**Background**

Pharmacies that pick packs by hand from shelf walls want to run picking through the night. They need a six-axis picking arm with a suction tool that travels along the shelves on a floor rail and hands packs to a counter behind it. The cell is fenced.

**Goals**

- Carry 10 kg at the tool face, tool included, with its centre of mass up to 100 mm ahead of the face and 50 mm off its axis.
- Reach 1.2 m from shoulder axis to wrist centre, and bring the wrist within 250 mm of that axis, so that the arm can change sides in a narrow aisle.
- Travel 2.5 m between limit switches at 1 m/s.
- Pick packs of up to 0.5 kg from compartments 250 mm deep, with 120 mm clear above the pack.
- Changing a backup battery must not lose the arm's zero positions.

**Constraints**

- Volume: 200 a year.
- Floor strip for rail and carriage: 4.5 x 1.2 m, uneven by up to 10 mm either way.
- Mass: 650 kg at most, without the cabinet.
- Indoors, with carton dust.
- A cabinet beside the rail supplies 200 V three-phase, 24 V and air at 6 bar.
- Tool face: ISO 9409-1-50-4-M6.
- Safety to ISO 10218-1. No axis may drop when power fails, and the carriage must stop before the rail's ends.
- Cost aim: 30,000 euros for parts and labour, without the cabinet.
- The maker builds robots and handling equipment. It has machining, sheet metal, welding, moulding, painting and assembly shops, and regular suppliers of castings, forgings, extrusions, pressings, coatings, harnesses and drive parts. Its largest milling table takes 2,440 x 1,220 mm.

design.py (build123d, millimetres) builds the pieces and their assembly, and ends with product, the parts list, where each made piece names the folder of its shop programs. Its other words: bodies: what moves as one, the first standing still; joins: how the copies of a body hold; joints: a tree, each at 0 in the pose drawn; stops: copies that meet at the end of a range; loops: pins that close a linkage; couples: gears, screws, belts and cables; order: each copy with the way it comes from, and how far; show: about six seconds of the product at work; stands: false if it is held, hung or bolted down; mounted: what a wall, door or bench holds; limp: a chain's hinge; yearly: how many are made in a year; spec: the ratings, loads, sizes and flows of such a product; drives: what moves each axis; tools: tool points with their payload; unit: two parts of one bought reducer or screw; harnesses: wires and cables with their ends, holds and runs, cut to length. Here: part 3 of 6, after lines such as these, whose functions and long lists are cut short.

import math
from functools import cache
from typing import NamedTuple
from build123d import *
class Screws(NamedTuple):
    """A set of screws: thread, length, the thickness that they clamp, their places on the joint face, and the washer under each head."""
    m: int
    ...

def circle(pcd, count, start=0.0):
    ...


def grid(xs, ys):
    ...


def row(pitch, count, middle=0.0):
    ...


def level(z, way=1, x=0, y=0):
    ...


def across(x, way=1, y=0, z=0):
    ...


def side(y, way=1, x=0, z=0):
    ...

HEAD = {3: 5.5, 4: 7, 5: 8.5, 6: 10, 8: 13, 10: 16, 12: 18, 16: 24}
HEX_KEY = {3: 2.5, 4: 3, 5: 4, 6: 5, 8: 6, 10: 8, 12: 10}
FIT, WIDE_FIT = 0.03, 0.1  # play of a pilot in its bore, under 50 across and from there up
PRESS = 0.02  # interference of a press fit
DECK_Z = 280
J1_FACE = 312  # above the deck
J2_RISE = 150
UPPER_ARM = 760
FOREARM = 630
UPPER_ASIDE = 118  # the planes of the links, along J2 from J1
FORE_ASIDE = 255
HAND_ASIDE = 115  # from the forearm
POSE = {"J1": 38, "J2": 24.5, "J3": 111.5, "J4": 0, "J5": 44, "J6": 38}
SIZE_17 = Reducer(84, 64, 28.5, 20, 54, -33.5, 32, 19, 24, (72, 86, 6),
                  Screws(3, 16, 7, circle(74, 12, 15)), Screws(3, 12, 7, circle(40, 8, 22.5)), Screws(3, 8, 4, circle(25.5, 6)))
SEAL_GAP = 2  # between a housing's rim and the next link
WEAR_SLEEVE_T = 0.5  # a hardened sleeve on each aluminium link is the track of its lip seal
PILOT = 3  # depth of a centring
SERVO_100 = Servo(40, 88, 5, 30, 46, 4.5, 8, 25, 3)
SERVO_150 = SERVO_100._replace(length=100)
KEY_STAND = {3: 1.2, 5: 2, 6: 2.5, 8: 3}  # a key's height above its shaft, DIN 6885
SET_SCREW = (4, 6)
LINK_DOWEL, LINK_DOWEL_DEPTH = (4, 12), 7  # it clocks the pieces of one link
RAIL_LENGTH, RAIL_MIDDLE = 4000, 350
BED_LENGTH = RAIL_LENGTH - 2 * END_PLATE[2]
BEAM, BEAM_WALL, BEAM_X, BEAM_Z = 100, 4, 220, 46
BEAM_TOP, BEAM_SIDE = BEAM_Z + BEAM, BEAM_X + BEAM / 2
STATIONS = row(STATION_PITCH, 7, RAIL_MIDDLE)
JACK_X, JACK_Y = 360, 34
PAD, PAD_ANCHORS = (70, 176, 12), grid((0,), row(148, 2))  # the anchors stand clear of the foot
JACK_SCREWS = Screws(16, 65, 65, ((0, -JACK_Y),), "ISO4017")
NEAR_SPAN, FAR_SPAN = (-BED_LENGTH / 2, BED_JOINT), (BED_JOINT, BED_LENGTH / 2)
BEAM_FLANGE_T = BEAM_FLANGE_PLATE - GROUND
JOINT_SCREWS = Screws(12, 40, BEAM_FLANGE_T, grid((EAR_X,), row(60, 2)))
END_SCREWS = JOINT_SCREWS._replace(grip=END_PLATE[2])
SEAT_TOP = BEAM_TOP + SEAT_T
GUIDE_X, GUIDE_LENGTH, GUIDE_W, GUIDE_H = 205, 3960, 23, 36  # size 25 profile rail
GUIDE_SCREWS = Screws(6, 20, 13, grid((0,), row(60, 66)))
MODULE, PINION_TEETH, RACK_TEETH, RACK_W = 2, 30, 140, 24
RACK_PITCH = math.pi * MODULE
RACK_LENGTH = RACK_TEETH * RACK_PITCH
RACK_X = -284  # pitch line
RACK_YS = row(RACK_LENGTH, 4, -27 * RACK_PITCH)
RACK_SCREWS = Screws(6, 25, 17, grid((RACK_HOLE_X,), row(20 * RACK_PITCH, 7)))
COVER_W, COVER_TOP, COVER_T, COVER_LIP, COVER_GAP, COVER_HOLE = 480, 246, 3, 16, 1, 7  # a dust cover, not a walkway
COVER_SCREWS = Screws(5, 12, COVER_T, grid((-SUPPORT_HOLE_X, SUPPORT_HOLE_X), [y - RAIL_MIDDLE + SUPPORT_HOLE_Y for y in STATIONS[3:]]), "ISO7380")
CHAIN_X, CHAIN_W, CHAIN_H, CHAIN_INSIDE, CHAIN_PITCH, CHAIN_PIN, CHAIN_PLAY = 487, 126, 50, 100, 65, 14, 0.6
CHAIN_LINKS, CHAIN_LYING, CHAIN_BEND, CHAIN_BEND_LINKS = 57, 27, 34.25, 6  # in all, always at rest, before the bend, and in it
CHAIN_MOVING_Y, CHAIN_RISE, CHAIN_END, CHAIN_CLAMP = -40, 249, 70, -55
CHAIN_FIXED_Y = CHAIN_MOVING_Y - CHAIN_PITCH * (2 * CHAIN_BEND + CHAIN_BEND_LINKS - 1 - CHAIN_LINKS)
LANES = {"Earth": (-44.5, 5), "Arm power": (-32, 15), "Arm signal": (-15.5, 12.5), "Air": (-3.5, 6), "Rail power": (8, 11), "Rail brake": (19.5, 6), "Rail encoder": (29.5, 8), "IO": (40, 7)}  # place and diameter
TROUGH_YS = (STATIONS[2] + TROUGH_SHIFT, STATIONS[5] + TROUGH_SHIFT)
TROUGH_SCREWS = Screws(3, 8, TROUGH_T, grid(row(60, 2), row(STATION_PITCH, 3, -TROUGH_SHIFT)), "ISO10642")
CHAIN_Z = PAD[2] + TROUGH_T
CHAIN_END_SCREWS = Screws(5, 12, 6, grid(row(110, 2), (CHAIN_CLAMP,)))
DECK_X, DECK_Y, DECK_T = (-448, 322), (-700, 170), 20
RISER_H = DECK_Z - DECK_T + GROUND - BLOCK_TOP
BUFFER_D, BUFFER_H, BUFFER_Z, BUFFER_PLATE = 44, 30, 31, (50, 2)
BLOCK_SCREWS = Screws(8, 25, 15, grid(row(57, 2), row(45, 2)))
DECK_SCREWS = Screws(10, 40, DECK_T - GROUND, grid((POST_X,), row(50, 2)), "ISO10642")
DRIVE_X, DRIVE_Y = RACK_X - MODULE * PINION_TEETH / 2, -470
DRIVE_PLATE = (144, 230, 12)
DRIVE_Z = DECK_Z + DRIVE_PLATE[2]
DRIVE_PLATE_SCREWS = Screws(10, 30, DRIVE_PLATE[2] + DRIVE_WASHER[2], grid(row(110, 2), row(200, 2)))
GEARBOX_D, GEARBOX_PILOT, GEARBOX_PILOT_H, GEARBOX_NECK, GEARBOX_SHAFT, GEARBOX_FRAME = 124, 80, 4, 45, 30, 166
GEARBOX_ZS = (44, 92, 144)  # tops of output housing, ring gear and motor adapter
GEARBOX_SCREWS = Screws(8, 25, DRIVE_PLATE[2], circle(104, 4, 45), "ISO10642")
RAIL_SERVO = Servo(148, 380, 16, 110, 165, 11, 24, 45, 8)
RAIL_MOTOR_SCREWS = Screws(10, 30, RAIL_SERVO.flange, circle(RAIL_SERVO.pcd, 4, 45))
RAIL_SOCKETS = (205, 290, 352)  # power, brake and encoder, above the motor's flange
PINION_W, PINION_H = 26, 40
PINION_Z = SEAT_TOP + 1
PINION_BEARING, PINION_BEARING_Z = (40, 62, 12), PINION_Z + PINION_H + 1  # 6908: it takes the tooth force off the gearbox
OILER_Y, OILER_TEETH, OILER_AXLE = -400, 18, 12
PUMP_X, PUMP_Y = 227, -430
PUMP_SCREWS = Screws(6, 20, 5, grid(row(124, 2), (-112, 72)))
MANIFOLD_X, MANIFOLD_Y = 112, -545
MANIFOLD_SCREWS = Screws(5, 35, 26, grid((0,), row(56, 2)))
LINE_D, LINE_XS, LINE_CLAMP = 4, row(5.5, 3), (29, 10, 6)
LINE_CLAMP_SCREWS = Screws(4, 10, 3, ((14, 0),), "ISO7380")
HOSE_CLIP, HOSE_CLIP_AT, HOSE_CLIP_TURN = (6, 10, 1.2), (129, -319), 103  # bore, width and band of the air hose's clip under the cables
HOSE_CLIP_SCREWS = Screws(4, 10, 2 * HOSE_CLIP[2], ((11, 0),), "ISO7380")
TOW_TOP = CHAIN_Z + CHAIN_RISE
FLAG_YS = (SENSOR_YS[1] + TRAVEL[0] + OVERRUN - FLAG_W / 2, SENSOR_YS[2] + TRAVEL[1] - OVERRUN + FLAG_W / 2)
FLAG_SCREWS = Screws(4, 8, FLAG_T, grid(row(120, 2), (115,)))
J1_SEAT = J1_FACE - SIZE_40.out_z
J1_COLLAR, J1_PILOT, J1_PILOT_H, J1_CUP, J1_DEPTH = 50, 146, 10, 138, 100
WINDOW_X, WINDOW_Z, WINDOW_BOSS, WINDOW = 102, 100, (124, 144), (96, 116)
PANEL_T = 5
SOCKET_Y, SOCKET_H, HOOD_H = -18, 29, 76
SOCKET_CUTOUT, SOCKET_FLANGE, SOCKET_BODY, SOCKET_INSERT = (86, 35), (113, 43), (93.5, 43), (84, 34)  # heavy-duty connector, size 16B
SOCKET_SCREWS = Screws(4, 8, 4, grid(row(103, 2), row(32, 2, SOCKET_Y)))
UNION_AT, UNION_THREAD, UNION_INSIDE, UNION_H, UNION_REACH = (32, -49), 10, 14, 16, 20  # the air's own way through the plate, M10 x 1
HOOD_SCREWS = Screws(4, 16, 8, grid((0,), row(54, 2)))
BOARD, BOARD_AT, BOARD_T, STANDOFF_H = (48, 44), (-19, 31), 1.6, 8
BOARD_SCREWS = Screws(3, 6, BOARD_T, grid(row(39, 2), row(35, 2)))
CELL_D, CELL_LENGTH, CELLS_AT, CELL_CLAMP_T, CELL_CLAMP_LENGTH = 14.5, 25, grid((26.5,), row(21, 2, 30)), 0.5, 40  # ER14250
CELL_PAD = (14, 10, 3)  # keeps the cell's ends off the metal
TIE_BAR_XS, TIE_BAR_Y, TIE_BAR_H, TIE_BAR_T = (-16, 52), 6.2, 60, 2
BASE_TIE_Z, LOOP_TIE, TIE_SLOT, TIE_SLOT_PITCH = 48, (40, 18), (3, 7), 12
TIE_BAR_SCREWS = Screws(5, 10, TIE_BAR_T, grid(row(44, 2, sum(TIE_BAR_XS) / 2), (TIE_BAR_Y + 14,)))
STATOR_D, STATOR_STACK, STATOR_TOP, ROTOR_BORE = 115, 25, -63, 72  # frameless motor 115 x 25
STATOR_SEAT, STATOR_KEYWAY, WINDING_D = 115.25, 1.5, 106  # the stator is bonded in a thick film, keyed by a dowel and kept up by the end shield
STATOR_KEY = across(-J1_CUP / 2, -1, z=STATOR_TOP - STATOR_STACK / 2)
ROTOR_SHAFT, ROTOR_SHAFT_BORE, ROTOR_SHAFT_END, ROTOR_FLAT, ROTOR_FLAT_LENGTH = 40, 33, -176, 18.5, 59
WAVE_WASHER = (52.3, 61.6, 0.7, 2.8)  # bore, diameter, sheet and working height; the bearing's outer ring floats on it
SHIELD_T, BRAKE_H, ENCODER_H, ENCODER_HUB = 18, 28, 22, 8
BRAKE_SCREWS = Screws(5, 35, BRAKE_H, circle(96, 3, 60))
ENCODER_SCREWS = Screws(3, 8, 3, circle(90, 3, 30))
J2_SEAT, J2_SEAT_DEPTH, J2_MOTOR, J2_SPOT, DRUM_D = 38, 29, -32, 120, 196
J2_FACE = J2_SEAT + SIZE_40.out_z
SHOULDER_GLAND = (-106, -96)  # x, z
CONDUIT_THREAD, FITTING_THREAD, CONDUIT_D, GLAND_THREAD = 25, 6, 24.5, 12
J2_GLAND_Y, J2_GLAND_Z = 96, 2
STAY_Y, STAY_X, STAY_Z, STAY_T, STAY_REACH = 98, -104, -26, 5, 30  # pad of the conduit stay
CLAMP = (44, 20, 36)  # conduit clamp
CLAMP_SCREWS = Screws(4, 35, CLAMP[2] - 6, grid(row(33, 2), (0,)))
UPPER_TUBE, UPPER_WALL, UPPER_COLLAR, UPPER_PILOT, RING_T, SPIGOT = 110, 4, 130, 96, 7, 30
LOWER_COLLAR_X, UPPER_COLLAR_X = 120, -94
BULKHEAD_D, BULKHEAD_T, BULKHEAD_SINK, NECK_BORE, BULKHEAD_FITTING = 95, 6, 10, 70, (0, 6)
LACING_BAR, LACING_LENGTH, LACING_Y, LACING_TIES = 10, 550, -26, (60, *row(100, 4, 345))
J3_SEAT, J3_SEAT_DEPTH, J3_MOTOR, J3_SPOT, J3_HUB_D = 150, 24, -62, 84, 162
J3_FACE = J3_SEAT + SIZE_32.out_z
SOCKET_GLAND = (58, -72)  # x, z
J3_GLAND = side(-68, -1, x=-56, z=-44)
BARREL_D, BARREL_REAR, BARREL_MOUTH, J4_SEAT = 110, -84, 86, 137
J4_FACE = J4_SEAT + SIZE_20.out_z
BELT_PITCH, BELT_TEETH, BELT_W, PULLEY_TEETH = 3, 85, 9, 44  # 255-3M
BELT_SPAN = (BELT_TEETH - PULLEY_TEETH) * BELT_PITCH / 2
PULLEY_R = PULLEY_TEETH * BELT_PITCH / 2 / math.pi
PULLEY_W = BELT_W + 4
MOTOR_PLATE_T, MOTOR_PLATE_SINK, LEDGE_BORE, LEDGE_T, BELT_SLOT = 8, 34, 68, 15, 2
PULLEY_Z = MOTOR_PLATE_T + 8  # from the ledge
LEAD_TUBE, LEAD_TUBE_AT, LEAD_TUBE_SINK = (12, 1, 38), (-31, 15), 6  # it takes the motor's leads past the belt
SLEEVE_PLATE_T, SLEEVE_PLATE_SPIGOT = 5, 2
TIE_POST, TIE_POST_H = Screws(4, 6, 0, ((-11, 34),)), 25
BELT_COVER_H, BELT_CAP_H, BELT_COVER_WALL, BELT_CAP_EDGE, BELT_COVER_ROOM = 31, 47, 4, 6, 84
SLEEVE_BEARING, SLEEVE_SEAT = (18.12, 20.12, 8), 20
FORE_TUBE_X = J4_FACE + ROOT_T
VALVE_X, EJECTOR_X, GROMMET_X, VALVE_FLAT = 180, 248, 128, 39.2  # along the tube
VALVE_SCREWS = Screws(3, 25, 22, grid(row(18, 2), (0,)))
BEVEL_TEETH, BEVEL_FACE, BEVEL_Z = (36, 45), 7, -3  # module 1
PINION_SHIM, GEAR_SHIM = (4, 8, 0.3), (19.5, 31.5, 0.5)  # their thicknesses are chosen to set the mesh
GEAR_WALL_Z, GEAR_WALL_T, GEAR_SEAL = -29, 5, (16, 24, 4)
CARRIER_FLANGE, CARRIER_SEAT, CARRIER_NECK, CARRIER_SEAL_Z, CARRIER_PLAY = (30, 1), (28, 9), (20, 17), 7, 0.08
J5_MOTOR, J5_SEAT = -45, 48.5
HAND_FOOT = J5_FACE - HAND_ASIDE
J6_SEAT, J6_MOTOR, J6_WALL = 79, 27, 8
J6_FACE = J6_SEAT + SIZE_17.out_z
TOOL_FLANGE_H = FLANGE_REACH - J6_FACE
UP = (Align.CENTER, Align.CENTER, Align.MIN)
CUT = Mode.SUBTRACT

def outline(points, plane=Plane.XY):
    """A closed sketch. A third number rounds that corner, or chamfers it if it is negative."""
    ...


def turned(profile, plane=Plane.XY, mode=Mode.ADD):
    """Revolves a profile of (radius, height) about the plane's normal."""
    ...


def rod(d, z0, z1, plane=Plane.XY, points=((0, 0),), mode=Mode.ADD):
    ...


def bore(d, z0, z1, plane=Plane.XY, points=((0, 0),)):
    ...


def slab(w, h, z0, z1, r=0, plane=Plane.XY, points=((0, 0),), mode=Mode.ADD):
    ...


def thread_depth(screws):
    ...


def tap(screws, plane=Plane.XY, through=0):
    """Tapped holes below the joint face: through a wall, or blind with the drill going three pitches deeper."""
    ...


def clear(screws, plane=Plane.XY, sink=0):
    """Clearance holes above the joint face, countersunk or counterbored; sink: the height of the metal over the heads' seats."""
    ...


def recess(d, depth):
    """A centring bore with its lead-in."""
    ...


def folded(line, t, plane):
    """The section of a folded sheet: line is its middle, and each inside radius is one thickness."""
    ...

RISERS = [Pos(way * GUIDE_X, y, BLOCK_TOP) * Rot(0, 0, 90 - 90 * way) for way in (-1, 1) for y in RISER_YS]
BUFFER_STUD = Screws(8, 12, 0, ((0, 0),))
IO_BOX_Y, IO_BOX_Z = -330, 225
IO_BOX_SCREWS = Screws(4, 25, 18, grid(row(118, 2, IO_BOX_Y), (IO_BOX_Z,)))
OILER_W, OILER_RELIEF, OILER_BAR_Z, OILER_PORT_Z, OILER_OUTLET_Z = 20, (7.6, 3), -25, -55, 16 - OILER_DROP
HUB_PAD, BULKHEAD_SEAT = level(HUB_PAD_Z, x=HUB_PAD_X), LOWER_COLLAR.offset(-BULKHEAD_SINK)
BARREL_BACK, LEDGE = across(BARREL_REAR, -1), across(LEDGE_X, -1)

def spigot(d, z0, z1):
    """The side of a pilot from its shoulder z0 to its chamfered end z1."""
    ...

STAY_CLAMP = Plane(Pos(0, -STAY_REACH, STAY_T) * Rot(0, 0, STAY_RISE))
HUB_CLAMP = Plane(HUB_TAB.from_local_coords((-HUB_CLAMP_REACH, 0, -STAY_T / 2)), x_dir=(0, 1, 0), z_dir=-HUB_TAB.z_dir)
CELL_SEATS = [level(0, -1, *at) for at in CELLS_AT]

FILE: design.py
TIE_BAR_LINE = [(TIE_BAR_Y + 22, TIE_BAR_T / 2), (TIE_BAR_Y + TIE_BAR_T / 2, TIE_BAR_T / 2), (TIE_BAR_Y + TIE_BAR_T / 2, TIE_BAR_H)]


def make_tie_bar():
    (x0, x1), face = TIE_BAR_XS, side(TIE_BAR_Y, -1)
    with BuildPart() as bar:
        extrude(folded(TIE_BAR_LINE, TIE_BAR_T, across(x0)), amount=x1 - x0)
        slab(*TIE_SLOT, -TIE_BAR_T, 0, 1, face, grid(row(TIE_SLOT_PITCH, 2), (BASE_TIE_Z,)), CUT)
        slab(*TIE_SLOT[::-1], -TIE_BAR_T, 0, 1, face, grid(LOOP_TIE[:1], row(TIE_SLOT_PITCH, 2, LOOP_TIE[1])), CUT)
        clear(TIE_BAR_SCREWS)
    return bar.part


def make_battery_board():
    with BuildPart() as board:
        slab(*BOARD, 0, BOARD_T)
        bore(3.2, 0, BOARD_T, points=BOARD_SCREWS.points)
    return board.part


# ---------------------------------------------------------------- standard parts

def hexagon(flats, z0, z1, plane=Plane.XY, mode=Mode.ADD):
    with BuildSketch(plane.offset(z0)) as sketch:
        RegularPolygon(flats / 2, 6, major_radius=False)
    extrude(sketch.sketch, amount=z1 - z0, mode=mode)


@cache
def make_screw(kind, m, length):
    with BuildPart() as screw:
        rod(m, -length, 0)
        if kind == "ISO4762":
            rod(HEAD[m], 0, m)
            hexagon(HEX_KEY[m], 0.45 * m, m, mode=CUT)
        elif kind == "ISO7380":
            turned([(0, 0), (0.95 * m, 0), (0.95 * m, 0.08 * m), (0.6 * m, 0.55 * m, 0.4 * m), (0, 0.55 * m)])
            hexagon(0.6 * m, 0.1 * m, m, mode=CUT)
        elif kind == "ISO10642":
            turned([(0, 0), (1.12 * m, 0), (0, -1.12 * m)])
            hexagon(0.63 * m, -0.45 * m, 0, mode=CUT)
        elif kind == "ISO4026":
            hexagon(m / 2, -0.4 * m, 0, mode=CUT)
        elif kind == "ISO4017":
            hexagon(1.5 * m, 0, 0.625 * m)
    return screw.part


def make_nut(m, flats, height):
    with BuildPart() as nut:
        hexagon(flats, 0, height)
        bore(m, 0, height)
    return nut.part


def make_ring(inside, outside, height):
    """A washer, a pin or a cell."""
    with BuildPart() as ring:
        rod(outside, 0, height)
        if inside:
            bore(inside, 0, height)
    return ring.part


def make_cell_pad():
    with BuildPart() as pad:
        Box(*CELL_PAD, align=UP)
    return pad.part


def make_standoff():
    with BuildPart() as standoff:
        hexagon(5.5, -STANDOFF_H, 0)
        rod(3, -STANDOFF_H - 4, -STANDOFF_H)
        bore(3, -6, 0)
    return standoff.part

def make_tie_post():
    with BuildPart() as post:
        hexagon(7, 0, TIE_POST_H)
        rod(TIE_POST.m, -TIE_POST.length, 0)
    return post.part


def make_grease_nipple():
    with BuildPart() as nipple:
        turned([(0, -5.5), (3, -5.5), (3, 3), (2.2, 5), (3.25, 8, 2), (2, 10.5), (0, 10.5)])
        hexagon(7, 0, 3)
    return nipple.part


def make_sleeve_bearing():
    inside, outside, length = SLEEVE_BEARING
    with BuildPart() as bush:
        rod(outside, 1 - length, 0)
        rod(26, 0, 1)
        bore(inside, 1 - length, 1)
    return bush.part


def make_wave_washer():
    inside, outside, t, height = WAVE_WASHER
    waves = [Edge.make_spline([(x, y, (height - t) / 2 * (1 + math.cos(3 * math.atan2(y, x)))) for x, y in circle(d, 36)], periodic=True) for d in (inside, outside)]
    with BuildPart() as washer:
        extrude(Face.make_surface_from_curves(*waves), amount=t, dir=(0, 0, 1))
    return washer.part


def make_bearing_ring(size, outer):
    d, od, width = size
    middle = (d + od) / 4
    with BuildPart() as ring:
        face, race = (od / 2, middle + 0.05) if outer else (d / 2, middle - 0.05)
        turned([(face, 0, -0.3), (face, width, -0.3), (race, width), (race, 0.7 * width), (race + 1, width / 2), (race, 0.3 * width), (race, 0)])
    return ring.part


def lip_seal(d, od, width, top):
    with BuildPart() as seal:
        turned([(od / 2, 0), (od / 2, width), (d / 2 + 1, width), (d / 2 - 0.2, 1.5), (d / 2 + 0.6, 0.5), (d / 2 + 1.6, 0.5), (d / 2 + 2, width - 1.5),
                (od / 2 - 1.5, width - 1.5), (od / 2 - 1.5, 0)], level(top - width))
    return seal.part


def make_gear_seal():
    return lip_seal(*GEAR_SEAL, GEAR_SEAL[2] - CARRIER_SEAL_Z)


@cache
def make_lip_seal(unit):
    return lip_seal(*unit.seal, unit.out_z - SEAL_GAP)


@cache
def make_wear_sleeve(unit):
    d, _, width = unit.seal
    inside, end = d / 2 - WEAR_SLEEVE_T - 2 * PRESS, -SEAL_GAP - width
    with BuildPart() as sleeve:
        turned([(inside, 0), (d / 2, 0), (d / 2, end + 0.8), (d / 2 - 0.35, end), (inside, end)])
    return sleeve.part


# ---------------------------------------------------------------- reducers and motors

def raceway(unit, play):
    """The crossed roller track between a reducer's housing and its output."""
    r, z = unit.out_d / 2 + play, (unit.out_z - 2) / 2
    return [(r, z - 3), (r + 3, z), (r, z + 3)]


def wave_cam(unit, play):
    """The wave generator's cam with its thin bearing."""
    r, out = unit.shaft / 2 + play, 0.6 * unit.shaft + play
    return [(r, -14 - play), (out, -14 - play), (out, -4 + play), (r, -4 + play)]


@cache
def make_reducer_housing(unit):
    r, top, flange, inside = (unit.body - WIDE_FIT) / 2, unit.out_z - PILOT - 1, unit.flange_screws.grip, unit.shaft / 2 + 0.05
    with BuildPart() as housing:
        turned([(inside, -unit.depth), (r, -unit.depth, -0.8), (r, 0), (unit.od / 2, 0), (unit.od / 2, flange), (r, flange), (r, top, -0.5),
                (unit.out_d / 2 + 0.05, top), *raceway(unit, 0.05)[::-1], (unit.out_d / 2 + 0.05, 2), (inside, 2), *wave_cam(unit, 0.05)[::-1]])
        clear(unit.flange_screws)
    return housing.part


@cache
def make_reducer_output(unit):
    inside = unit.shaft / 2 + 0.05
    with BuildPart() as output:
        turned([(inside, 2.3), (unit.out_d / 2, 2.3), *raceway(unit, 0), *spigot(unit.out_d, unit.out_z - PILOT - 1, unit.out_z), (inside, unit.out_z)], level(-unit.out_z))
        bore(unit.output_screws.m, -thread_depth(unit.output_screws), 0, points=unit.output_screws.points)
    return output.part


@cache
def make_wave_generator(unit):
    with BuildPart() as shaft:
        turned([(unit.bore / 2, unit.in_z, -0.3), *spigot(unit.in_d, -unit.depth - 0.1, unit.in_z)[::-1], (unit.shaft / 2, -unit.depth - 0.1),
                *wave_cam(unit, 0), (unit.shaft / 2, unit.out_z - 1), (unit.bore / 2, unit.out_z - 1)])
        bore(unit.input_screws.m, unit.in_z, unit.in_z + input_depth(unit), points=unit.input_screws.points)
    return shaft.part


def input_depth(unit):
    return unit.input_screws.length - unit.input_screws.grip + 0.6


def make_servo(motor, sockets=(), headers=()):
    """The case with stator, brake and encoder. sockets: (depth behind the flange, diameter, height) of the bosses on its +y side."""
    half, notch, cap = motor.frame / 2, motor.pcd / math.sqrt(8) - motor.hole, -0.86 * motor.length
    with BuildPart() as case:
        extrude(outline([(x, y, -motor.frame / 16) for x, y in ((half, half), (-half, half), (-half, -half), (half, -half))]), amount=-motor.flange)
        for z0, z1, inset in ((-motor.flange, 0.62 * cap, 0.5), (0.62 * cap, cap, 0)):
            corner = [(half - inset, notch, -0.8), (notch, notch, motor.hole * 0.9), (notch, half - inset, -0.8)]
            corners = [(c * x - s * y, s * x + c * y, r) for c, s in ((1, 0), (0, 1), (-1, 0), (0, -1)) for x, y, r in corner]
            extrude(outline(corners, level(z0)), amount=z1 - z0)
        edge = 0.82 * half
        extrude(outline([(x, y, -2 * (edge - notch)) for x, y in ((edge, edge), (-edge, edge), (-edge, -edge), (edge, -edge))], level(cap)), amount=-motor.length - cap)
        turned([(0, 0), *spigot(motor.pilot, 0, PILOT), (0, PILOT)])
        bore(motor.hole, -motor.flange, 0, points=circle(motor.pcd, 4, 45))
        bore(motor.shaft + 0.1, cap, PILOT)
        bore(0.52 * motor.frame + 1, 0.62 * cap - 0.1, -2 * motor.flange + 0.1)
        for depth, d, height in sockets:
            rod(d, notch, half + height, side(0, z=-depth))
        for place, (w, h, depth) in zip(headers, ((10.2, 7.2, 6), (10.3, 4.5, 3))):  # Micro-Fit 2x3 and JST GH 7
            slab(w + 2, h + 2, 0, HEADER_H, plane=place)
            slab(w, h, HEADER_H - depth, HEADER_H, plane=place, mode=CUT)
    return case.part


@cache
def make_servo_shaft(motor):
    with BuildPart() as shaft:
        turned([(0, -0.86 * motor.length + 0.1), *spigot(motor.shaft, -0.86 * motor.length + 0.1, motor.reach), (0, motor.reach)])
        rod(0.52 * motor.frame, -0.62 * 0.86 * motor.length, -2 * motor.flange)  # the rotor
        top = motor.shaft / 2 + KEY_STAND[motor.key]
        slab(top, motor.key - FIT, 0.3 * motor.reach, motor.reach - 2, points=((top / 2, 0),))  # its key
    return shaft.part


J2_SOCKETS = ((125, 22, 10), (175, 16, 10))
J3_SOCKETS = ((100, 17, 5), (139, 16, 5))
HEADER_H = 3
J5_HEADERS = [level(-SERVO_150.length, -1, y=y) for y in (-6, 6)]
J6_HEADERS = [side(SERVO_100.frame / 2 - 0.5, z=z) for z in (-19, -37)]


def make_stator():
    r, winding = (STATOR_D - 0.04) / 2, WINDING_D / 2
    with BuildPart() as stator:
        turned([(43.5, 0), (45, 0), (45, 6.5, 3), (winding, 6.5, 3), (winding, 0), (r, 0), (r, -STATOR_STACK), (winding, -STATOR_STACK),
                (winding, -STATOR_STACK - 6.5, 1), (45, -STATOR_STACK - 6.5, 3), (45, -STATOR_STACK), (43.5, -STATOR_STACK)])
        slab(2 * STATOR_KEYWAY, LINK_DOWEL[0] + FIT, -STATOR_STACK, 0, points=((-STATOR_D / 2, 0),), mode=CUT)
    return stator.part


def disc_room(play, height):
    """The room of a brake's or encoder's disc in its case."""
    return [(24 + play, 0), (24 + play, 5 - play), (36 + play, 5 - play), (36 + play, 9 + play), (24 + play, 9 + play), (24 + play, height)]


def make_brake():
    with BuildPart() as brake:
        turned([*disc_room(0.1, BRAKE_H), (55, BRAKE_H, -1), (55, 12), (53, 12), (53, 4), (55, 4), (55, 0)])
        clear(BRAKE_SCREWS)
        bore(3, -6, 0, level(BRAKE_H), ENCODER_SCREWS.points)
    return brake.part


def make_encoder():
    with BuildPart() as encoder:
        turned([*disc_room(0.1, ENCODER_H), (40, ENCODER_H, 2), (40, 0)])
        rod(13, 0, ENCODER_SCREWS.grip, points=ENCODER_SCREWS.points)
        clear(ENCODER_SCREWS)
    return encoder.part


ENCODER_SET_SCREW = across(0, z=ENCODER_H + ENCODER_HUB / 2)


def make_disc_hub(height):
    """It slides on the rotor shaft, whose flat drives it."""
    with BuildPart() as hub:
        turned([(0, 0.5), (24, 0.5), *disc_room(0, height - 0.5)[1:], (0, height - 0.5)])
        with BuildSketch():
            Circle((ROTOR_SHAFT - 1 + FIT) / 2)
            with Locations((ROTOR_FLAT + 5.02, 0)):
                Rectangle(10, 30, mode=CUT)
        extrude(amount=height, mode=CUT)
    return hub.part


def make_encoder_disc():
    with BuildPart() as disc:
        add(make_disc_hub(ENCODER_H + ENCODER_HUB))
        bore(SET_SCREW[0], 0, ROTOR_SHAFT, ENCODER_SET_SCREW)
    return disc.part


PULLEY_HUB, PULLEY_HUB_D = PULLEY_Z - MOTOR_PLATE_T, 36
PULLEY_SET_SCREW = across(0, z=(1 - PULLEY_HUB) / 2)
BELT_LINE, BELT_TOOTH = 0.38, 1.15  # pitch line above the pulley's tips, and depth of the teeth


def make_pulley(shaft, key=0):
    """The keyed one has both flanges and guides the belt, which slides onto the other from its open side."""
    tip = PULLEY_R - BELT_LINE
    with BuildPart() as pulley:
        flanks = [(tip - deep, 360 / PULLEY_TEETH * (k + u / BELT_PITCH)) for k in range(PULLEY_TEETH) for u, deep in ((-1.1, 0), (-0.7, 1.3), (0.7, 1.3), (1.1, 0))]
        extrude(outline([circle(2 * r, 1, a)[0] for r, a in flanks]), amount=PULLEY_W)
        rod(2 * tip + 5, 0, 1.5)
        rod(PULLEY_HUB_D, 1 - PULLEY_HUB, 0)
        rod(28, -PULLEY_HUB, 0)
        if key:
            rod(2 * tip + 5, PULLEY_W - 1.5, PULLEY_W)
            depth = shaft / 2 + KEY_STAND[key] + 0.3
            slab(depth, key, -PULLEY_HUB, PULLEY_W, points=((depth / 2, 0),), mode=CUT)
        bore(shaft, -PULLEY_HUB, PULLEY_W)
        bore(SET_SCREW[0], 0, tip, PULLEY_SET_SCREW)
    return pulley.part


def belt_point(s, height):
    """A point s along the belt's pitch line and height outside it."""
    lap, s = divmod(s, BELT_SPAN + math.pi * PULLEY_R)
    turn = min(s / PULLEY_R, math.pi)
    x, y = -(PULLEY_R + height) * math.cos(turn), -(PULLEY_R + height) * math.sin(turn) + s - turn * PULLEY_R
    return (-x, BELT_SPAN - y) if lap % 2 else (x, y)


def make_belt():
    with BuildPart() as belt:
        with BuildSketch():
            with Locations((0, BELT_SPAN / 2)):
                SlotCenterToCenter(BELT_SPAN, 2 * PULLEY_R + 1.8, rotation=90)
            tooth = ((-0.95, 0), (-0.55, BELT_TOOTH), (0.55, BELT_TOOTH), (0.95, 0))
            Polygon(*[belt_point(k * BELT_PITCH + u, -BELT_LINE - deep) for k in range(BELT_TEETH) for u, deep in tooth], align=None, mode=CUT)
        extrude(amount=BELT_W)
    return belt.part


def involute(module, teeth, backlash):
    """One flank of a tooth that points along x, from root to tip, 20 degrees."""
    pitch, angle = module * teeth / 2, math.radians(20)
    flank = []
    for r in (pitch + module * k for k in (-1.25, -0.5, 0, 0.5, 1)):
        roll = math.acos(min(pitch * math.cos(angle) / r, 1))
        half = (math.pi * module / 2 - backlash) / (2 * pitch) + math.tan(angle) - angle - math.tan(roll) + roll
        flank.append((r * math.cos(half), r * math.sin(half)))
    return flank


def spur_teeth(teeth, width):
    flank = involute(MODULE, teeth, 0.12)
    with BuildSketch() as tooth:
        with BuildLine():
            Spline(*flank)
            Spline(*[(x, -y) for x, y in flank])
            Line(flank[-1], (flank[-1][0], -flank[-1][1]))
            Polyline(flank[0], (flank[0][0] - 2, 0), (flank[0][0], -flank[0][1]))
        make_face()
    with BuildSketch() as gear:
        Circle(MODULE * (teeth / 2 - 1.24))
        with PolarLocations(0, teeth):
            add(tooth.sketch)
    extrude(gear.sketch, amount=width, dir=(0, 0, 1))


def make_pinion():
    with BuildPart() as pinion:
        spur_teeth(PINION_TEETH, PINION_W)
        rod(50, PINION_W, PINION_H)
        bore(GEARBOX_SHAFT, 0, PINION_H)
        slab(6.6, 8, 0, PINION_H, points=((GEARBOX_SHAFT / 2, 0),), mode=CUT)
    return pinion.part


def make_felt_pinion():
    with BuildPart() as pinion:
        spur_teeth(OILER_TEETH, OILER_W)
        bore(OILER_AXLE, 0, OILER_W)
    return pinion.part


def bevel_teeth(teeth, mate, back, hub, start):
    """A straight bevel gear of module 1 whose apex is the origin and whose back lies at z = back."""
    cone, distance = math.atan2(teeth, mate), math.hypot(teeth, mate) / 2
    virtual, toe = teeth / math.cos(cone), 1 - BEVEL_FACE / distance

    def at(height, y, share):
        return Vector(teeth / 2 + height * math.cos(cone), y, mate / 2 - height * math.sin(cone)) * share

    flank = [(x - virtual / 2, y) for x, y in involute(1, virtual, 0.06)]
    flank = [(-1.8, flank[0][1]), *flank[1:]]
    tooth = Solid.make_loft([Wire.make_polygon([at(h, way * y, share) for way in (1, -1) for h, y in flank[::way]]) for share in (0.995, toe + 0.005)], ruled=True)
    heel, rim, small, inner = at(-1.3, 0, 1), at(-2.6, 0, 1), at(-1.3, 0, toe), at(-2.6, 0, toe)
    turned([(0, inner.Z), (inner.X, inner.Z), (small.X, small.Z), (heel.X, heel.Z), (rim.X, rim.Z), (hub / 2, rim.Z), (hub / 2, back), (0, back)])
    with PolarLocations(0, teeth, start):
        add(tooth)


BEVEL_BACK = J5_SEAT + SIZE_17.in_z - BEVEL_Z
BEVEL_HUB, BEVEL_HUB_END, BEVEL_SET_SCREW = 22, 33, across(0, z=27.5)
J5_SHAFT_END = -J5_MOTOR - SERVO_150.reach  # from the gears' apex


def make_bevel_gear():
    web = BEVEL_BACK - SIZE_17.input_screws.grip
    with BuildPart() as gear:
        bevel_teeth(BEVEL_TEETH[1], BEVEL_TEETH[0], BEVEL_BACK + PILOT, 40, 180)
        rod(SIZE_17.in_d - 0.5, web, BEVEL_BACK)
        bore(SIZE_17.in_d, BEVEL_BACK - GEAR_SHIM[2], BEVEL_BACK + PILOT)
        bore(SIZE_17.bore, web, BEVEL_BACK)
        clear(SIZE_17.input_screws, level(web))
    return gear.part


def make_bevel_pinion():
    """The floor of its bore takes the teeth's thrust to the end of the motor's shaft."""
    floor = J5_SHAFT_END - PINION_SHIM[2]
    with BuildPart() as pinion:
        bevel_teeth(*BEVEL_TEETH, BEVEL_HUB_END, BEVEL_HUB, 180 / BEVEL_TEETH[0])
        rod(16, floor - 3, floor)
        bore(SERVO_150.shaft, floor, BEVEL_HUB_END)
        bore(PINION_SHIM[0], 0, floor)
        slab(3, SERVO_150.key, floor, BEVEL_HUB_END, points=((SERVO_150.shaft / 2, 0),), mode=CUT)
        bore(SET_SCREW[0], 0, BEVEL_HUB, BEVEL_SET_SCREW)
    return pinion.part


# ---------------------------------------------------------------- bought parts of rail and carriage

def guide_section(play):
    edge, groove = GUIDE_W / 2 + play, 8.3 + play
    half = [(edge, -play), (edge, 10), (groove, 13), (groove, 15), (edge, 17.5), (edge, 21 + play), (10.4, 22 + play)]
    return outline(half + [(-x, z) for x, z in half[::-1]], side(0))


def make_guide_rail():
    with BuildPart() as rail:
        extrude(guide_section(0), amount=GUIDE_LENGTH / 2, both=True)
        clear(GUIDE_SCREWS, sink=9)
    return rail.part


def make_guide_block():
    with BuildPart() as block:
        slab(47, 58, 5.5, GUIDE_H)
        slab(70, 58, GUIDE_H - 14, GUIDE_H)
        slab(45.5, 84, 5.5, GUIDE_H - 1.5)
        extrude(guide_section(0.05), amount=42, both=True, mode=CUT)
        tap(BLOCK_SCREWS, level(GUIDE_H), through=14)
    return block.part


def make_rack():
    pitch, slope = RACK_PITCH, math.tan(math.radians(20))
    root, tip = 1.25 * MODULE, -MODULE
    teeth = [(x, y + way * (pitch / 4 + x * slope)) for y in row(pitch, RACK_TEETH) for x, way in ((root, -1), (tip, -1), (tip, 1), (root, 1))]
    with BuildPart() as rack:
        end, back = RACK_LENGTH / 2 - 0.1, RACK_W - MODULE
        extrude(outline([(root, -end), *teeth, (root, end), (back, end), (back, -end)]), amount=RACK_W)
        clear(RACK_SCREWS, sink=RACK_W)
    return rack.part


def make_buffer():
    with BuildPart() as buffer:
        turned([(0, BUFFER_PLATE[1]), (BUFFER_D / 2, BUFFER_PLATE[1]), (BUFFER_D / 2, BUFFER_H, 4), (0, BUFFER_H)])
    return buffer.part


def make_buffer_plate():
    with BuildPart() as plate:
        rod(BUFFER_PLATE[0], 0, BUFFER_PLATE[1])
        rod(BUFFER_STUD.m, -BUFFER_STUD.length, 0)
    return plate.part


def make_gearbox_nose():
    inside = GEARBOX_NECK / 2 + 0.05
    with BuildPart() as housing:
        turned([(inside, -GEARBOX_PILOT_H), *spigot(GEARBOX_PILOT, 0, -GEARBOX_PILOT_H)[::-1], (GEARBOX_D / 2, 0, -1), (GEARBOX_D / 2, GEARBOX_ZS[0]), (inside, GEARBOX_ZS[0])])
        bore(8, 0, 14, points=GEARBOX_SCREWS.points)
    return housing.part


def make_gearbox_ring():
    (low, top), size = GEARBOX_ZS[:2], GEARBOX_D + 6
    with BuildPart() as ring:
        rod(size, low, top)
        slab(size + 2, size + 2, top - 22, top, 6)
        bore(90.2, low, top)
    return ring.part


def make_gearbox_adapter():
    low, top = GEARBOX_ZS[1:]
    with BuildPart() as adapter:
        slab(GEARBOX_FRAME, GEARBOX_FRAME, low, top, 16)
        turned(recess(RAIL_SERVO.pilot, PILOT + 1), level(top), CUT)
        bore(44.1, low, top)
        bore(52.1, low, low + 8.1)
        bore(10, top - 20, top, points=RAIL_MOTOR_SCREWS.points)
    return adapter.part


def make_gearbox_shaft():
    end, shoulder = PINION_Z + 1 - DRIVE_Z, PINION_Z + PINION_H - DRIVE_Z
    journal, neck = PINION_BEARING[0] / 2 + 0.005, PINION_BEARING_Z + PINION_BEARING[2] - DRIVE_Z
    with BuildPart() as shaft:
        turned([(0, end), *spigot(GEARBOX_SHAFT, shoulder, end)[::-1], (journal, shoulder, -0.5), (journal, neck), (GEARBOX_NECK / 2, neck),
                (GEARBOX_NECK / 2, GEARBOX_ZS[0] + 0.1), (45, GEARBOX_ZS[0] + 0.1), (45, GEARBOX_ZS[1] - 0.1), (0, GEARBOX_ZS[1] - 0.1)])
        slab(6, 8 - FIT, end + 3, shoulder - 3, points=((GEARBOX_SHAFT / 2, 0),))
        bore(10, end, end + 24)
    return shaft.part


def make_gearbox_input():
    low, top = GEARBOX_ZS[1:]
    with BuildPart() as coupling:
        rod(44, low, top - 6)
        rod(52, low, low + 8)
        bore(RAIL_SERVO.shaft, low + 5, top)
        slab(6.6, RAIL_SERVO.key, low + 5, top, points=((RAIL_SERVO.shaft / 2, 0),), mode=CUT)
    return coupling.part


PLUG_STAND, PLUG_REACH = 22, 50


def make_angled_plug(d, thread):
    """A round motor plug whose cable leaves along x."""
    with BuildPart() as plug:
        turned([(0, 0), (d / 2 + 3, 0), (d / 2 + 3, 9, -1), (d / 2, 9), (d / 2, PLUG_STAND + d / 2, 5), (0, PLUG_STAND + d / 2)])
        turned([(0, 0), (d / 2 - 3, 0), (d / 2 - 3, 32), (d / 2 - 1, 32), (d / 2 - 1, PLUG_REACH, 3), (0, PLUG_REACH)], across(0, z=PLUG_STAND))
        rod(thread, -6, 0)
    return plug.part


RAIL_PLUGS = ((34, 23), (22, 12), (26, 17))  # shell and thread of the M23 power, M12 brake and M17 encoder plug: none fits another's socket
RATING_PLATE, RATING_PLATE_AT, BLANKING_CAP, BLANKING_CAP_AT = (42, 32, 0.8), (14, -116), (22, 5), (-24, -95)
TIE_SCREWS = Screws(6, 0, 0, grid(row(76, 2), row(135, 2)))  # their heads stand round the encoder's cap


def make_rail_motor():
    half, back = RAIL_SERVO.frame / 2, -0.86 * RAIL_SERVO.length
    with BuildPart() as motor:
        add(make_servo(RAIL_SERVO, tuple((z, d + 4, 8) for z, (d, _) in zip(RAIL_SOCKETS, RAIL_PLUGS))))
        for z, (_, thread) in zip(RAIL_SOCKETS, RAIL_PLUGS):
            bore(thread, -6, 0, side(half + 8, z=-z))
        slab(*RATING_PLATE[:2], -1, RATING_PLATE[2], 2, side(half, 1, *RATING_PLATE_AT))
        cap, (d, h) = side(half, 1, *BLANKING_CAP_AT), BLANKING_CAP
        turned([(0, -1), (d / 2, -1), (d / 2, h, 1.5), (0, h)], cap)
        hexagon(8, 1, h, cap, CUT)
        for x, y in TIE_SCREWS.points:
            rod(HEAD[TIE_SCREWS.m], 0, TIE_SCREWS.m, level(back, -1, x, y))
            hexagon(HEX_KEY[TIE_SCREWS.m], 2, TIE_SCREWS.m, level(back, -1, x, y), CUT)
    return motor.part


BATTERY_CASE = (40, 24, 84)


def make_battery_case():
    """It hangs in the rail encoder's cable."""
    w, h, length = BATTERY_CASE
    with BuildPart() as case:
        slab(w, h, -length / 2, length / 2, 4)
        chamfer(case.edges().filter_by(Plane.XY), 2)
    return case.part


def chain_cheeks(outer, y0, y1):
    """The lapped halves of a link's side plates, from y0 to the joint at y1: the outer pair has the holes, the inner pair the pins."""
    lap = (CHAIN_W + CHAIN_INSIDE) / 4
    x0, x1 = (lap + CHAIN_PLAY, CHAIN_W / 2) if outer else (CHAIN_INSIDE / 2, lap)
    for way in (-1, 1):
        joint = across(0, way, y=y1)
        slab(x1 - x0, abs(y1 - y0), -CHAIN_H / 2, CHAIN_H / 2, points=((way * (x0 + x1) / 2, (y0 + y1) / 2),))
        rod(CHAIN_H, x0, x1, joint)
        bore(CHAIN_PIN + 2 * CHAIN_PLAY, x0, x1, joint) if outer else rod(CHAIN_PIN, x1, CHAIN_W / 2 - 1, joint)


def make_chain_link():
    with BuildPart() as link:
        slab(CHAIN_W, CHAIN_PITCH - CHAIN_H - 3, -CHAIN_H / 2, CHAIN_H / 2, points=((0, CHAIN_PITCH / 2),))
        slab(CHAIN_INSIDE, 20, -CHAIN_H / 2, CHAIN_H / 2, points=((0, CHAIN_PITCH / 2),))
        slab(CHAIN_INSIDE, CHAIN_PITCH, 6 - CHAIN_H / 2, CHAIN_H / 2 - 6, points=((0, CHAIN_PITCH / 2),), mode=CUT)
        chain_cheeks(True, CHAIN_PITCH / 2, 0)
        chain_cheeks(False, CHAIN_PITCH / 2, CHAIN_PITCH)
    return link.part


def make_chain_end(outer):
    with BuildPart() as cheeks:
        chain_cheeks(outer, CHAIN_CLAMP + 9, 0)
    with BuildPart() as end:
        slab(CHAIN_W, CHAIN_END - 28, 0, CHAIN_END_SCREWS.grip, points=((0, -14 - CHAIN_END / 2),))
        with Locations((0, 0, CHAIN_H / 2)):
            add(cheeks.part)
        slab(CHAIN_INSIDE - 3, 16, 0, 38, points=((0, CHAIN_CLAMP),))  # strain relief
        for x, d in LANES.values():
            bore(d, -8, 8, side(CHAIN_CLAMP, x=x, z=CHAIN_H / 2))
        clear(CHAIN_END_SCREWS)
    return end.part


TANK_D, TANK_ZS, PUMP_MOTOR_AT, BREATHER_AT, BREATHER_TOP = 150, (105, 264), (-12, -116), (-79, 28), 350


def make_pump_body():
    with BuildPart() as body:
        slab(146, 210, 0, PUMP_SCREWS.grip, 8, points=((0, -20),))
        slab(90, 150, 0, 45, 6, points=((-4, -70),))
        slab(104, 120, 45, 66, 6, points=((-2, -98),))
        turned([(0, 0), (55, 0), (55, 60), (TANK_D / 2 + 3, 82, 6), (TANK_D / 2 + 3, TANK_ZS[0]), (0, TANK_ZS[0])])
        slab(76, 76, 66, TANK_ZS[0], 10, points=(PUMP_MOTOR_AT,))
        hexagon(17, 0, 16, across(-49, -1, y=-20, z=28))  # outlet
        breather = level(0, 1, *BREATHER_AT)
        turned([(0, 86), (9, 86), (9, TANK_ZS[0] - 1), (4, TANK_ZS[0] - 1), (4, BREATHER_TOP - 55), (6, BREATHER_TOP - 55), (6, BREATHER_TOP, 2), (0, BREATHER_TOP)], breather)
        hexagon(14, BREATHER_TOP - 32, BREATHER_TOP - 14, breather)
        clear(PUMP_SCREWS)
    return body.part


def make_pump_lid():
    with BuildPart() as lid:
        turned([(0, TANK_ZS[0]), (5, TANK_ZS[0]), (5, 170), (TANK_D / 2 - 4.5, 170), (TANK_D / 2 - 4.5, 184), (5, 184), (5, TANK_ZS[1]),
                (TANK_D / 2 + 3, TANK_ZS[1]), (TANK_D / 2 + 3, TANK_ZS[1] + 14, 3), (0, TANK_ZS[1] + 14)])  # with its tie rod and follower plate
    return lid.part


def make_pump_motor():
    with BuildPart() as motor:
        turned([(0, 0), (37, 0), (37, 118, 6), (0, 118)])
        rod(18, 0, 40, side(0, -1, z=92))  # brush cap
    return motor.part


def make_manifold():
    with BuildPart() as block:
        slab(30, 72, 0, MANIFOLD_SCREWS.grip, 2)
        for y in row(10, 5):
            hexagon(8, 0, 10, across(-15, -1, y=y, z=14))
        hexagon(12, 0, 10, side(36, z=14))
        clear(MANIFOLD_SCREWS)
    return block.part


def make_line_clamp():
    (length, w, h), (screw, _) = LINE_CLAMP, LINE_CLAMP_SCREWS.points[0]
    with BuildPart() as clamp:
        slab(length, w, 0, h, 1.5, points=((screw + (w - length) / 2, 0),))
        slab(w, w, LINE_CLAMP_SCREWS.grip, h, points=LINE_CLAMP_SCREWS.points, mode=CUT)
        bore(LINE_D, -w, w, side(0, z=h / 2), grid(LINE_XS, (0,)))
        clear(LINE_CLAMP_SCREWS)
    return clamp.part


def make_hose_clip():
    (d, w, t), (screw, _) = HOSE_CLIP, HOSE_CLIP_SCREWS.points[0]
    loop = side(0, z=d / 2 + t)
    with BuildPart() as clip:
        rod(d + 2 * t, -w / 2, w / 2, loop)
        slab(screw + w / 2, w, 0, 2 * t, points=((screw / 2 + w / 4, 0),))
        bore(d, -w, w, loop)
        clear(HOSE_CLIP_SCREWS)
    return clip.part


def make_sensor():
    with BuildPart() as sensor:
        rod(12, 0, 40)
        rod(10, 40, 46)
    return sensor.part


IO_PORTS = row(21, 5)


def make_io_box():
    with BuildPart() as box:
        slab(132, 32, 0, IO_BOX_SCREWS.grip, 5)
        rod(11, 0, IO_BOX_SCREWS.grip + 4, points=grid(IO_PORTS[:4], (0,)))  # M8
        rod(15, 0, IO_BOX_SCREWS.grip + 4, points=grid(IO_PORTS[4:], (0,)))  # M12
        clear(IO_BOX_SCREWS, level(0, x=-IO_BOX_Y, y=-IO_BOX_Z))
    return box.part


# ---------------------------------------------------------------- connectors, glands and pneumatics

def make_base_socket():
    with BuildPart() as socket:
        slab(*SOCKET_FLANGE, 0, SOCKET_SCREWS.grip, 4)
        slab(*SOCKET_BODY, 0, SOCKET_H, 4)
        slab(14, 64, SOCKET_H - 10, SOCKET_H, 5)  # lugs for the locking screws
        tap(HOOD_SCREWS, level(SOCKET_H), through=10)
        slab(*SOCKET_INSERT, 0, SOCKET_H, 3, mode=CUT)
        clear(SOCKET_SCREWS, level(0, y=-SOCKET_Y))
    return socket.part


def make_contact_insert():
    with BuildPart() as insert:
        slab(*SOCKET_INSERT, -8, SOCKET_H - 12, 3)
    return insert.part


HOOD_ENTRIES = {"Arm power": (22, 27), "Arm signal": (56, 22)}  # height and spanner size of the M25 and the M20 gland
HOOD_GLAND = 70


def make_hood():
    with BuildPart() as hood:
        slab(*SOCKET_BODY, 0, HOOD_H, 6)
        fillet(hood.edges().group_by(Axis.Z)[-1], 4)
        slab(*SOCKET_INSERT, -12, 0, 3)
        slab(14, 64, 0, HOOD_SCREWS.grip, 5)
        clear(HOOD_SCREWS)
        for z, flats in HOOD_ENTRIES.values():
            rod(flats - 3, 0, HOOD_GLAND, across(0, z=z))
            hexagon(flats, HOOD_GLAND - 15, HOOD_GLAND - 5, across(0, z=z))
    return hood.part


def make_air_union():
    with BuildPart() as union:
        rod(UNION_THREAD, -UNION_INSIDE, 0)
        hexagon(13, 0, 6)
        rod(12, 0, UNION_H + 7)
        rod(11, 0, UNION_REACH, across(0, z=UNION_H))
    return union.part


FITTING, SHORT_FITTING, BENT_FITTING = (20, 58), (12, 32), (3, 22)  # where the sleeve that grips the conduit begins and ends
# The loop over J3 lies flat between two bent fittings: the height of the swivel nut, the bend, and the turn at which the nut locks it
SOCKET_BEND, ELBOW_BEND, BEND_R = (9, 60, 165), (20, 30, 60), 17


def bend_end(bend):
    nut, angle, _ = bend
    return Pos(0, -BEND_R, nut) * Rot(angle, 0, 0) * Pos(0, BEND_R, 0)


def make_conduit_fitting(neck, height):
    with BuildPart() as fitting:
        turned([(0, 0), (15, 0), (15, neck - 2), (18, neck), (18, height, 3), (0, height)])
        hexagon(32, 0, 9)
        bore(4, neck + 4, height, points=circle(38, 8))  # grip flutes
        rod(CONDUIT_THREAD, -FITTING_THREAD, 0)
        bore(19, -FITTING_THREAD, height)
        bore(CONDUIT_D, neck, height)
    return fitting.part


def make_bent_fitting(bend):
    (nut, angle, _), (neck, height), outlet = bend, BENT_FITTING, Plane(bend_end(bend))
    with BuildPart() as fitting:
        hexagon(32, 0, nut)
        rod(CONDUIT_THREAD, -FITTING_THREAD, 0)
        bore(19, -FITTING_THREAD, nut)
        with BuildSketch(level(nut)):
            Circle(14.5)
            Circle(9.5, mode=CUT)
        revolve(axis=Axis((0, -BEND_R, nut), (1, 0, 0)), revolution_arc=angle)
        turned([(9.5, 0), (14.5, 0), (17, neck), (17, height, 2), (CONDUIT_D / 2, height), (CONDUIT_D / 2, neck), (9.5, neck)], outlet)
        bore(4, neck + 2, height, outlet, circle(36, 8))  # grip flutes
    return fitting.part


@cache
def make_end_bush(size):
    """Rounds the mouth of a cable sleeve."""
    r, inside = size[0] / 2, size[0] / 2 - size[1]
    with BuildPart() as bush:
        turned([(inside - 0.8, -5), (inside, -5), (inside, 0), (r - 0.1, 0), (r - 0.1, 1.5, 0.6), (inside - 0.8, 1.5, 1)])
    return bush.part


def make_conduit_clamp():
    with BuildPart() as clamp:
        slab(CLAMP[0], CLAMP[1], 0, CLAMP[2], 3)
        bore(CONDUIT_D, -CLAMP[1], CLAMP[1], side(0, z=CLAMP[2] / 2))
        clear(CLAMP_SCREWS, sink=6)
    return clamp.part


GLAND_H = 18


def make_gland():
    with BuildPart() as gland:
        turned([(0, -5), (GLAND_THREAD / 2, -5), (GLAND_THREAD / 2, 0), (7, 0), (7, GLAND_H, 3), (0, GLAND_H)])
        hexagon(14.5, 0, 4)
        hexagon(14.5, 7, 13)
        bore(6.5, -5, GLAND_H)
    return gland.part


VALVE_H = VALVE_SCREWS.grip
VACUUM_PORT = Plane((-2, 5, 13), z_dir=(3, 5, 0)).offset(16)


def make_valve():
    with BuildPart() as valve:
        slab(36, 16, 0, VALVE_H, 1, points=((4, 0),))
        slab(22, 15, 2, VALVE_H + 6, 2, points=((-25, 0),))  # coil
        rod(9, VALVE_H, VALVE_H + 8, points=((17, 0), (0, 0)))  # push-in ports
        clear(VALVE_SCREWS)
    return valve.part


def make_ejector():
    with BuildPart() as ejector:
        slab(62, 18, 0, VALVE_H, 2)
        slab(17, 22, 2, VALVE_H + 8, 2, points=((23, 0),))  # vacuum switch
        rod(9, VALVE_H, VALVE_H + 8, points=((-24, 0),))
        rod(9, -16, 0, VACUUM_PORT)
        clear(VALVE_SCREWS)
    return ejector.part


def make_push_fitting():
    with BuildPart() as fitting:
        rod(5, -4, 0)
        hexagon(10, 0, 10)
        rod(9, 10, 17)
        bore(2.5, -4, 17)
    return fitting.part


CUP_H = 26


def make_suction_cup():
    with BuildPart() as cup:
        turned([(1.25, -5), (2.5, -5), (2.5, 0), (5, 0), (5, 11), (11, 15), (6, 19), (13, CUP_H), (11.5, CUP_H), (4, 19), (8, 15), (1.25, 11)])
    return cup.part


# ---------------------------------------------------------------- where the links stand

BASE = Pos(0, 0, DECK_Z) * Rot(0, 0, 90)
J1 = BASE * Pos(0, 0, J1_SEAT)
SHOULDER = Pos(0, 0, DECK_Z + J1_FACE + J2_RISE) * Rot(0, 0, POSE["J1"]) * Rot(90, 0, 0) * Rot(0, 0, 90)
TURNTABLE = SHOULDER * across(-J2_RISE).location
J2 = SHOULDER * Pos(0, 0, J2_SEAT)
LOWER = SHOULDER * Rot(0, 0, -POSE["J2"]) * Pos(0, 0, J2_FACE)
J3 = LOWER * Pos(UPPER_ARM, 0, J3_SEAT - J2_FACE)
ELBOW = J3 * Rot(0, 0, -POSE["J3"]) * Pos(0, 0, FORE_ASIDE - J3_SEAT)
ELBOW_FLANGE = ELBOW * Pos(0, 0, J3_FACE - FORE_ASIDE)
J4 = ELBOW * across(J4_SEAT).location
REAR, MOTOR_PLATE = ELBOW * BARREL_BACK.location, ELBOW * LEDGE.location
FORE = ELBOW * Rot(POSE["J4"], 0, 0)
ROOT = FORE * across(J4_FACE).location
TUBE = FORE * Pos(FORE_TUBE_X, 0, 0)
WRIST = FORE * Pos(FOREARM, 0, 0)
J5 = WRIST * Pos(0, 0, J5_SEAT)
HAND = WRIST * Rot(0, 0, -POSE["J5"]) * Pos(0, 0, HAND_ASIDE)
HAND_NOSE = HAND * Pos(0, 0, HAND_FOOT)
J6 = HAND * across(J6_SEAT).location
FLANGE = HAND * across(J6_FACE).location * Rot(0, 0, POSE["J6"])
TOOL = FLANGE * Pos(0, 0, TOOL_FLANGE_H)
UPPER = LOWER * Pos(LOWER_COLLAR_X + RING_T, 0, UPPER_ASIDE - J2_FACE)

SHIELD = J1 * level(-J1_DEPTH, -1).location
BRAKE = SHIELD * Pos(0, 0, SHIELD_T)
STATOR_DOWEL = J1 * STATOR_KEY.offset((STATOR_D - J1_CUP) / 2 - STATOR_KEYWAY + 0.2).location
ENCODER = BRAKE * Pos(0, 0, BRAKE_H)
PANEL = BASE * across(WINDOW_X, z=WINDOW_Z).location
HOOD = PANEL * Pos(0, SOCKET_Y, PANEL_T + SOCKET_H)
UNION = PANEL * Pos(*UNION_AT, PANEL_T)
CELL_CLAMPS = [PANEL * cell_seat.location for cell_seat in CELL_SEATS]
CELLS = [clamp * Pos(-CELL_LENGTH / 2, 0, CELL_CLAMP_T + CELL_PAD[2] + CELL_D / 2) for clamp in CELL_CLAMPS]
STAY = SHOULDER * side(STAY_Y, x=STAY_X, z=STAY_Z).location
HUB_BRACKET, BULKHEAD = LOWER * HUB_PAD.location, LOWER * BULKHEAD_SEAT.location
HUB_FITTING, LACING = BULKHEAD * level(0, -1, *BULKHEAD_FITTING).location, BULKHEAD * Pos(0, LACING_Y, BULKHEAD_T)
CLAMPS = (STAY * STAY_CLAMP.location, HUB_BRACKET * HUB_CLAMP.location)
BELT_COVER = REAR * Pos(0, 0, SLEEVE_PLATE_T)
FITTINGS = (SHOULDER * level(SHOULDER_GLAND[1], -1, x=SHOULDER_GLAND[0]).location, J3 * level(SOCKET_GLAND[1], -1, x=SOCKET_GLAND[0]).location * Rot(0, 0, SOCKET_BEND[2]),
            BELT_COVER * Pos(0, 0, BELT_CAP_H) * Rot(0, 0, ELBOW_BEND[2]))
GLANDS = (SHOULDER * side(J2_GLAND_Y, z=J2_GLAND_Z).location, J3 * J3_GLAND.location, TUBE * Pos(GROMMET_X, 0, VALVE_FLAT))
MOTOR_2 = SHOULDER * Pos(0, 0, J2_MOTOR)
MOTOR_3 = J3 * Pos(0, 0, J3_MOTOR)
MOTOR_4 = MOTOR_PLATE * Pos(0, BELT_SPAN, 0)
LEAD_TUBE_TOP = MOTOR_PLATE * Pos(*LEAD_TUBE_AT, MOTOR_PLATE_T - LEAD_TUBE_SINK + LEAD_TUBE[2])
MOTOR_5 = WRIST * across(J5_MOTOR, z=BEVEL_Z).location * Rot(0, 0, 90)
MOTOR_6 = HAND * across(J6_MOTOR).location
BEVEL_PINION = WRIST * across(0, -1, z=BEVEL_Z).location * Rot(0, 0, 90)
VALVE, EJECTOR = (TUBE * Pos(x, 0, VALVE_FLAT) for x in (VALVE_X, EJECTOR_X))
FEET = [Pos(way * JACK_X, y, 0) * Rot(0, 0, 90 - 90 * way) for way in (-1, 1) for y in STATIONS]
PLAIN_PADS = len(STATIONS) + 1
EARTHED_FOOT = FEET[len(STATIONS)] * Pos(0, 0, BEAM_Z)
BED_ENDS = [side(RAIL_MIDDLE + way * BED_LENGTH / 2, way, z=BEAM_Z).location for way in (-1, 1)]
GUIDES = [Pos(way * GUIDE_X, RAIL_MIDDLE, SEAT_TOP) for way in (-1, 1)]
RACKS = [Pos(RACK_X, RAIL_MIDDLE + y, SEAT_TOP) for y in RACK_YS]
BEAM_LINES = [Pos(way * BEAM_X, RAIL_MIDDLE, BEAM_Z + BEAM / 2) for way in (-1, 1)]
BEAM_FLANGES = [line * Plane((0, y - way * BEAM_FLANGE_T, 0), x_dir=(inward, 0, 0), z_dir=(0, way, 0)).location
                for span in (NEAR_SPAN, FAR_SPAN) for y, way in zip(span, (-1, 1)) for line, inward in zip(BEAM_LINES, (1, -1))]
JOINT_FLANGES, END_FLANGES = BEAM_FLANGES[2:4], BEAM_FLANGES[:2] + BEAM_FLANGES[6:]
COVERS = [Pos(0, RAIL_MIDDLE, COVER_TOP - COVER_T) * Rot(0, 0, turn) for turn in (180, 0)]
TROUGHS = [Pos(CHAIN_X, y, PAD[2]) for y in TROUGH_YS]
CHAIN_ENDS = (Pos(CHAIN_X, CHAIN_FIXED_Y, CHAIN_Z), Pos(CHAIN_X, CHAIN_MOVING_Y, TOW_TOP))
DRIVE = Pos(DRIVE_X, DRIVE_Y, DRIVE_Z)
RAIL_MOTOR = DRIVE * level(GEARBOX_ZS[2], -1).location
RAIL_PLUG_PLACES = [RAIL_MOTOR * side(RAIL_SERVO.frame / 2 + 8, z=-z).location * Rot(0, 0, turn) for z, turn in zip(RAIL_SOCKETS, (132, 128, 142))]
CASE = Plane((-203, -576, 620), x_dir=(3, 0, 2), z_dir=(-2, 0, 3)).location
PUMP = Pos(PUMP_X, PUMP_Y, DECK_Z)
MANIFOLD = Pos(MANIFOLD_X, MANIFOLD_Y, DECK_Z)
SKIRT_FACE = across(DECK_X[1]).location


def link_turn(k, rail=0):
    """How far link k of the chain has turned up out of the trough."""
    return 180 * min(max((k + 1 - CHAIN_BEND - rail / (2 * CHAIN_PITCH)) / CHAIN_BEND_LINKS, 0), 1)


def link_bend(k, rail=0):
    return link_turn(k, rail) - link_turn(k - 1, rail)


CHAIN_PLACES = [CHAIN_ENDS[0] * Pos(0, 0, CHAIN_H / 2)]
while len(CHAIN_PLACES) < CHAIN_LINKS:
    CHAIN_PLACES.append(CHAIN_PLACES[-1] * Pos(0, CHAIN_PITCH, 0) * Rot(link_bend(len(CHAIN_PLACES)), 0, 0))


def in_mesh(y, teeth):
    """The turn that puts a tooth of a pinion at y into a gap of the rack."""
    return Rot(0, 0, math.degrees((RAIL_MIDDLE - y) % RACK_PITCH / (MODULE * teeth / 2)))


def point(frame, x=0, y=0, z=0):
    return [round(v, 3) for v in (frame * Pos(x, y, z)).position]


def heading(frame, x=0, y=0, z=1):
    return [round(v, 7) for v in ((frame * Pos(x, y, z)).position - frame.position).normalized()]


def input_end(frame, unit):
    return frame * level(unit.in_z, -1).location


# Each set of screws: the body that it belongs to, its sizes, and the joint faces where it is used.
# Cap screws are class 12.9. All on carriage and arm are set with medium threadlocker, but for the earth screws, which their safety washers lock.
# On the castings' washers M6 is tightened to 10 N m, M8 to 25 and M12 to 90: 10, 18 and 45 kN, and under 150 MPa on the seat.
FASTENERS = {
    "Jack screw": ("frame", JACK_SCREWS, [f * Pos(0, 0, PAD[2]) for f in FEET]),
    "Joint screw": ("frame", JOINT_SCREWS, [f * Pos(0, 0, BEAM_FLANGE_T) for f in JOINT_FLANGES]),
    "Guide screw": ("frame", GUIDE_SCREWS, GUIDES),
    "Rack screw": ("frame", RACK_SCREWS, RACKS),
    "End plate screw": ("frame", END_SCREWS, [f * Pos(0, 0, BEAM_FLANGE_T) for f in END_FLANGES]),
    "Cover screw": ("frame", COVER_SCREWS, COVERS),
    "Trough screw": ("frame", TROUGH_SCREWS, TROUGHS),
    "Flag screw": ("frame", FLAG_SCREWS, [across(BEAM_SIDE, y=y).location for y in FLAG_YS]),
    "Fixed end screw": ("frame", CHAIN_END_SCREWS._replace(length=16), CHAIN_ENDS[:1]),
    "Moving end screw": ("carriage", CHAIN_END_SCREWS, CHAIN_ENDS[1:]),
    "Block screw": ("carriage", BLOCK_SCREWS, RISERS),
    "Deck screw": ("carriage", DECK_SCREWS, [f * Pos(0, 0, RISER_H) for f in RISERS]),
    "Drive plate screw": ("carriage", DRIVE_PLATE_SCREWS, [DRIVE * Pos(0, 0, -DRIVE_PLATE[2])]),
    "Gearbox screw": ("carriage", GEARBOX_SCREWS, [DRIVE * Rot(180, 0, 0)]),
    "Rail motor screw": ("carriage", RAIL_MOTOR_SCREWS, [DRIVE * Pos(0, 0, GEARBOX_ZS[2])]),
    "Pinion screw": ("pinion", Screws(10, 20, 3, ((0, 0),)), [level(PINION_Z, -1, DRIVE_X, DRIVE_Y).location]),
